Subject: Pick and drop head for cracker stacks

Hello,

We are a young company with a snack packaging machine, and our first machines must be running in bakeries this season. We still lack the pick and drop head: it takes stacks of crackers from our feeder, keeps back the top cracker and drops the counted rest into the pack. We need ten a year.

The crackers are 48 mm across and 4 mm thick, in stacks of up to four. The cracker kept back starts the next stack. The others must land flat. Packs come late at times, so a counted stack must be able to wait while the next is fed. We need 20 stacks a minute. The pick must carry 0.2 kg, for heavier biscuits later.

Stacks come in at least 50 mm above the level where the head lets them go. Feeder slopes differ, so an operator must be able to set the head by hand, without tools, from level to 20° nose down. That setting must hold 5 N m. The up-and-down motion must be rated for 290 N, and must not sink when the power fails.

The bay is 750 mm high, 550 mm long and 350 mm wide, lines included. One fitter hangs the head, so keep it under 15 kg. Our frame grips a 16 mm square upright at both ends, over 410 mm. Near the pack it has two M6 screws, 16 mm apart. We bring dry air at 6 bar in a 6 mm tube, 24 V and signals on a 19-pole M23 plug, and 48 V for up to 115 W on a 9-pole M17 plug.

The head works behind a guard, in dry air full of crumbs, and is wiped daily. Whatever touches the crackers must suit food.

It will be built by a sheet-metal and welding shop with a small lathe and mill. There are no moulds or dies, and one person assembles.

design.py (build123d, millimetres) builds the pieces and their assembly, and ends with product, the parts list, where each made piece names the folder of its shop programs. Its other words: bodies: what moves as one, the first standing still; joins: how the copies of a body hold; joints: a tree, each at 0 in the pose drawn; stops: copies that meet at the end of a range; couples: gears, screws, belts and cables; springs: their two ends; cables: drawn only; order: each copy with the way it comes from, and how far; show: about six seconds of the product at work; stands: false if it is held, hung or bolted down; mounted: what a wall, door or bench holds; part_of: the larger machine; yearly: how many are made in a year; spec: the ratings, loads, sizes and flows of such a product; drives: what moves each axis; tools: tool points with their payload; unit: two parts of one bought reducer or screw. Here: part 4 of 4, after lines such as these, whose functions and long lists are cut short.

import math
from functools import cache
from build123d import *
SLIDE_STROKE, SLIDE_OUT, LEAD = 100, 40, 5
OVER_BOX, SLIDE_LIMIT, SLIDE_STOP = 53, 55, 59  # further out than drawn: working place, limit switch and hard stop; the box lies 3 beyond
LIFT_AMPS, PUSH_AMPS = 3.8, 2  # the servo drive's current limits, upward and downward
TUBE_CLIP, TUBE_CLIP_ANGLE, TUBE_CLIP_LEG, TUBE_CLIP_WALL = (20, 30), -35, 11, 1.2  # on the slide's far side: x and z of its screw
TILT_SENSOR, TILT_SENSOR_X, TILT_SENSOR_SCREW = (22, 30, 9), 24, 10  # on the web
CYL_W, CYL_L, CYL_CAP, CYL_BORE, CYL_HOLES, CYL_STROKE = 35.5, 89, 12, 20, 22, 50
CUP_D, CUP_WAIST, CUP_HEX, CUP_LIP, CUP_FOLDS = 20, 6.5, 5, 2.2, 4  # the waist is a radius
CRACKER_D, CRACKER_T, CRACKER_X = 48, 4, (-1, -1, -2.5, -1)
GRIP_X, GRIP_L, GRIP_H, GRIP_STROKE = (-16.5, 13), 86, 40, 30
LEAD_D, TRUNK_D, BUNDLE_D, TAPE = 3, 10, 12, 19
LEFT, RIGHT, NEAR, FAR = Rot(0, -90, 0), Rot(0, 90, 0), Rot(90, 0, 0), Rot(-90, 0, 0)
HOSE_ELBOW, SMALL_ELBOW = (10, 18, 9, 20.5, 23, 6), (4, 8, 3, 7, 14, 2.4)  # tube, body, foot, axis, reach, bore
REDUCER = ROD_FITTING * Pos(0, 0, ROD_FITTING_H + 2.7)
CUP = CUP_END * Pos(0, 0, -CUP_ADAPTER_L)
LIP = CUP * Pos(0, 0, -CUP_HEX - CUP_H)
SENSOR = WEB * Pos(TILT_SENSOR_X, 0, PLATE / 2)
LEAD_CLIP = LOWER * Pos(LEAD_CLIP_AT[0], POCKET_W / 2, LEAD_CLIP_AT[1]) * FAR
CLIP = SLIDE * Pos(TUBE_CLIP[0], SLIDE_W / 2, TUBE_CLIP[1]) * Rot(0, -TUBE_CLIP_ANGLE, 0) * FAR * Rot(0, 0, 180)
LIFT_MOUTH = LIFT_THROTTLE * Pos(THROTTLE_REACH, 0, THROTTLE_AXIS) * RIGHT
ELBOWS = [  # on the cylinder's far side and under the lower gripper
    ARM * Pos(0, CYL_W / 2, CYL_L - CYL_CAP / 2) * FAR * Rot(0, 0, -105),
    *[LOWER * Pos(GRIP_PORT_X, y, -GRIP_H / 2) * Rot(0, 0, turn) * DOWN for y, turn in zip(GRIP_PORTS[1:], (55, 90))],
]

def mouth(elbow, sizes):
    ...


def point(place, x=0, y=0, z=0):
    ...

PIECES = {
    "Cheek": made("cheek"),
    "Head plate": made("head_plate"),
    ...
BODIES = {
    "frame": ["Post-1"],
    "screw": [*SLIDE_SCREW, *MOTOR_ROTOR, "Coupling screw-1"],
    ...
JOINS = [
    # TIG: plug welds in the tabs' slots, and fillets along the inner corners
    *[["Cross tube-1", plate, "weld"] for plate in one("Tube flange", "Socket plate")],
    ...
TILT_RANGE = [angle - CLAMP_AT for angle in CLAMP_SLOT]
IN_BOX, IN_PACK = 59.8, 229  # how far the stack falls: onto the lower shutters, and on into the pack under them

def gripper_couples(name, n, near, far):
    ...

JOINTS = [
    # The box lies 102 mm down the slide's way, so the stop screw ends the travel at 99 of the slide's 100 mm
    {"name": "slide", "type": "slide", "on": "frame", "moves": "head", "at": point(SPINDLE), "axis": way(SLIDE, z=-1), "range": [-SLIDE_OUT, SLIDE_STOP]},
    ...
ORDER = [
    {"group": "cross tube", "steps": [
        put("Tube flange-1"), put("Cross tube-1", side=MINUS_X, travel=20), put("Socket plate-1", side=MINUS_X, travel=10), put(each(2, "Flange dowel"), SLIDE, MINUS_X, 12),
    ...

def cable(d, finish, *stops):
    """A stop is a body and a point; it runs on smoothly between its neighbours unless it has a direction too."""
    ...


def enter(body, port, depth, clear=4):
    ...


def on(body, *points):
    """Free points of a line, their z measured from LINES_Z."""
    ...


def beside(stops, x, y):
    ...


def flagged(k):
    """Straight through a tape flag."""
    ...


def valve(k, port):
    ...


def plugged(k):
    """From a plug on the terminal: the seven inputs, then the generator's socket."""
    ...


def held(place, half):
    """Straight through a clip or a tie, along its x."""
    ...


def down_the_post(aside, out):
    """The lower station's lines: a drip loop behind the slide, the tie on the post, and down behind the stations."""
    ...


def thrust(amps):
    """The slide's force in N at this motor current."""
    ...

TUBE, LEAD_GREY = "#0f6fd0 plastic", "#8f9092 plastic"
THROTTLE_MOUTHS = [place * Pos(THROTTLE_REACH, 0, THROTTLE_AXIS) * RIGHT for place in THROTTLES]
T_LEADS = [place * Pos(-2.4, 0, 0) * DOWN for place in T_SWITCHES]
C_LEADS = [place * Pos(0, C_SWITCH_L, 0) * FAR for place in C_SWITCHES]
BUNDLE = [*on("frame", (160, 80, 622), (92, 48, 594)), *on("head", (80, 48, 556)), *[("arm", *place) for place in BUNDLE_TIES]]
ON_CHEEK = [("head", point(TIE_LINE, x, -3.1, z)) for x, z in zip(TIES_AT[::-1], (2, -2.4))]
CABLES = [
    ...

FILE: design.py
    cable(LEAD_D, LEAD_GREY, *plugged(6), *on("frame", (207, 146, 492), (190, 118, 482), (166, 66, 478), (156, 36, 433)), *enter("frame", T_LEADS[3], 0, 2)),
    # to the cup cylinder, the tilt sensor and the upper gripper's switch, in one bundle
    cable(4, TUBE, *valve(0, 0), *on("frame", (178, 58, 596)), *beside(BUNDLE, 4.2, -0.5), *enter("arm", mouth(ELBOWS[0], SMALL_ELBOW), 8)),
    cable(4, TUBE, *valve(0, 1), *on("frame", (192, 66, 600)), *beside(BUNDLE, -0.5, 3.9), *on("arm", (-13, 25, 300), (-16, 26, 262)), *enter("arm", LIFT_MOUTH, 10)),
    cable(LEAD_D, LEAD_GREY, *plugged(0), *on("frame", (185, 144, 558), (178, 118, 600)), *beside(BUNDLE[:-1], 0.3, -4.2), *flagged(3), *beside(BUNDLE[-1:], 0.3, -4.2), *on("arm", (-17, -12, 320)), *flagged(0),
          *on("arm", (21, -36, 272), (15, -34, 251), (3, -21, 249)), *enter("arm", T_LEADS[0], 0, 2)),
    cable(LEAD_D, LEAD_GREY, *plugged(1), *on("frame", (202, 146, 562), (184, 120, 606)), *beside(BUNDLE[:-1], -3.9, -1.6), *flagged(2), *beside(BUNDLE[-1:], -3.9, -1.6),
          *on("arm", (-25, 4, 300), (-20, 1, 272)), *enter("arm", T_LEADS[1], 0, 2)),
    cable(LEAD_D, LEAD_GREY, *plugged(2), *on("frame", (187, 152, 546), (177, 124, 603)), *BUNDLE,
          *on("arm", (-23, 2, 302), (-24, -17, 259), (-13, -31, 229), (5, -41, 212), (16, -53, 197)), *flagged(1), *enter("arm", C_LEADS[0], 0, 3)),
    cable(LEAD_D, LEAD_GREY, *plugged(3), *on("frame", (205, 154, 550), (186, 126, 609)), *beside(BUNDLE, 3.1, 3.2), *on("arm", (-10, 22, 328), (12, 33, 300), (27, 24, 260), (38, 5, 228)),
          *enter("arm", SENSOR * Pos(-TILT_SENSOR[0] / 2, 0, TILT_SENSOR[2] / 2) * LEFT, 5)),
    # to the upper gripper; the first tube is held clear of the mount plate by its clip, and flexes in the loop behind the cheeks
    cable(6, TUBE, *valve(1, 0), *on("frame", (160, 62, 572), (120, 52, 549), (100, 46, 480), (92, 44, 429), (116, 35, 368)), *held(CLIP * Pos(0, -TUBE_CLIP_LEG, 3 + TUBE_CLIP_WALL) * Rot(0, 0, 180), 5),
          *on("frame", (180, 34, 320), (226, 42, 324), (290, 36, 312)), *on("head", (310, -8, 268), (262, -40, 234), (212, -38, 226)),
          *ON_CHEEK, *on("head", (136, -38, 146)), *on("arm", (108, -38, 105)), *enter("arm", THROTTLE_MOUTHS[1], 10)),
    cable(6, TUBE, *valve(1, 1), *on("frame", (176, 68, 582), (116, 60, 556), (100, 54, 480), (92, 53, 429), (115, 54, 386)), *on("head", (152, 50, 335), (186, 46, 262), (160, 44, 170)), *on("arm", (112, 38, 104)),
          *enter("arm", THROTTLE_MOUTHS[0], 10)),
    # to the lower gripper: the tubes pass under its far jaw, and the switch's lead over it, to the clip on the box
    cable(4, TUBE, *valve(2, 0), *on("frame", (200, 77, 582), (238, 72, 570)), *down_the_post(-4, 2), *on("frame", (102, 113, 1), (54, 100, -23), (-4, 68, -25)), *enter("frame", mouth(ELBOWS[1], SMALL_ELBOW), 8)),
    cable(4, TUBE, *valve(2, 1), *on("frame", (212, 79, 574), (240, 77, 562)), *down_the_post(0.2, 2), *on("frame", (102, 118, 1), (54, 110, -23), (-18, 86, -25)), *enter("frame", mouth(ELBOWS[2], SMALL_ELBOW), 8)),
    cable(LEAD_D, LEAD_GREY, *plugged(4), *on("frame", (246, 140, 526), (256, 104, 522)), *down_the_post(3.9, 1.5), *on("frame", (110, 123, 25), (92, 112, 11), (61, 82, 17), (34, 44, 23)),
          *held(LEAD_CLIP * Pos(0, 0, 1.7 + LEAD_D / 2) * Rot(0, 0, 180), 4), *on("frame", (-8, 41, 23)), ("frame", (-22, 50, 51.7), (-1, 0, 0)), *enter("frame", C_LEADS[1], 0, 1)),
]

product = {
    "name": "Pick and drop head for cracker stacks",
    "yearly": 10,
    "part_of": "snack packaging machine",
    "stands": False,
    "mounted": ["Post-1", "Foot-1"],  # by the machine's frame
    "pieces": PIECES,
    "bodies": BODIES,
    "joins": JOINS,
    "joints": JOINTS,
    "stops": [
        {"joint": "slide", "at": SLIDE_STOP, "between": ["Stop screw-1", "Generator bridge-1"]},
        *[{"joint": "tilt", "at": end, "between": ["Wing screw-1", "Cheek-1"]} for end in TILT_RANGE],
    ],
    "springs": [{"copy": "Cup-1", "from": ["cup", point(CUP, z=-CUP_HEX)], "to": ["lip", point(LIP, z=CUP_LIP)]}],
    "couples": [
        {"follows": "screw", "drive": "slide", "ratio": 360 / LEAD, "between": ["Ball screw-1", "Ball nut-1"], "unit": True},
        *gripper_couples("upper", 1, 2, 1), *gripper_couples("lower", 2, 3, 4),
    ],
    "drives": [
        {"joint": "slide", "by": ["Motor stator-1", "Motor rotor-1"], "rated": 290, "peak": thrust(LIFT_AMPS), "speed": 250, "brake": True},  # the slide bears 300 N
        {"joint": "cup", "by": ["Cylinder barrel-1", "Hollow rod-1"], "rated": 120, "peak": 141, "speed": 300},  # lifting with 6 bar on bore 20 less rod 10; rated after friction
        {"joint": "upper shutters", "by": ["Gripper body-1", "Gripper piston-2"], "rated": 38, "peak": 60, "speed": 200},  # both pistons shutting at 6 bar; rated as sold
        {"joint": "lower shutters", "by": ["Gripper body-2", "Gripper piston-3"], "rated": 38, "peak": 60, "speed": 200},
    ],
    "tools": [{"on": "Cup lip-1", "at": point(LIP), "payload_kg": 0.2}],
    "cables": CABLES,
    "order": ORDER,
    "show": [  # the cup lifts the top cracker off, a counted three drop into the box and on, and the cup lays its own down to begin the next stack
        {"move": {"cup": CYL_STROKE, "slide": -SLIDE_OUT}, "seconds": 0.8},
        {"move": {"near knob": 90, "far knob": 90}, "seconds": 0.2},
        {"move": {"tilt": -16}, "seconds": 0.6},
        {"move": {"tilt": 0}, "seconds": 0.6},
        {"move": {"near knob": 0, "far knob": 0}, "seconds": 0.2},
        {"move": {"slide": OVER_BOX}, "seconds": 0.9},
        {"move": {"upper shutters": GRIP_STROKE}, "seconds": 0.5},
        {"move": {"drop": IN_BOX}, "seconds": 0.3},
        {"move": {"upper shutters": 0}, "seconds": 0.4},
        {"move": {"cup": 0}, "seconds": 0.5},
        {"move": {"bellows": 3 * CRACKER_T}, "seconds": 0.3},
        {"move": {"lower shutters": GRIP_STROKE}, "seconds": 0.5},
        {"move": {"drop": IN_BOX + 10}, "seconds": 0.2},
    ],
    "spec": {
        "grams": 11000,
        "volts": 48,
        "watts": 115,
        "loads": [{"joint": "slide", "newtons": 290}, {"joint": "tilt", "newton_metres": 5}, {"in": "Cylinder barrel-1", "bar": 6}],
        "mates": [["Cup adapter-1", "G1/8"], ["Hose adapter-1", "G1/4"], ["Foot nut-1", "M6"]],
        "flows": [{"of": "air", "bar": -0.8, "in": point(CUP, z=-CUP_HEX - 5), "out": point(REDUCER, z=9), "bore": 3}],
    },
}
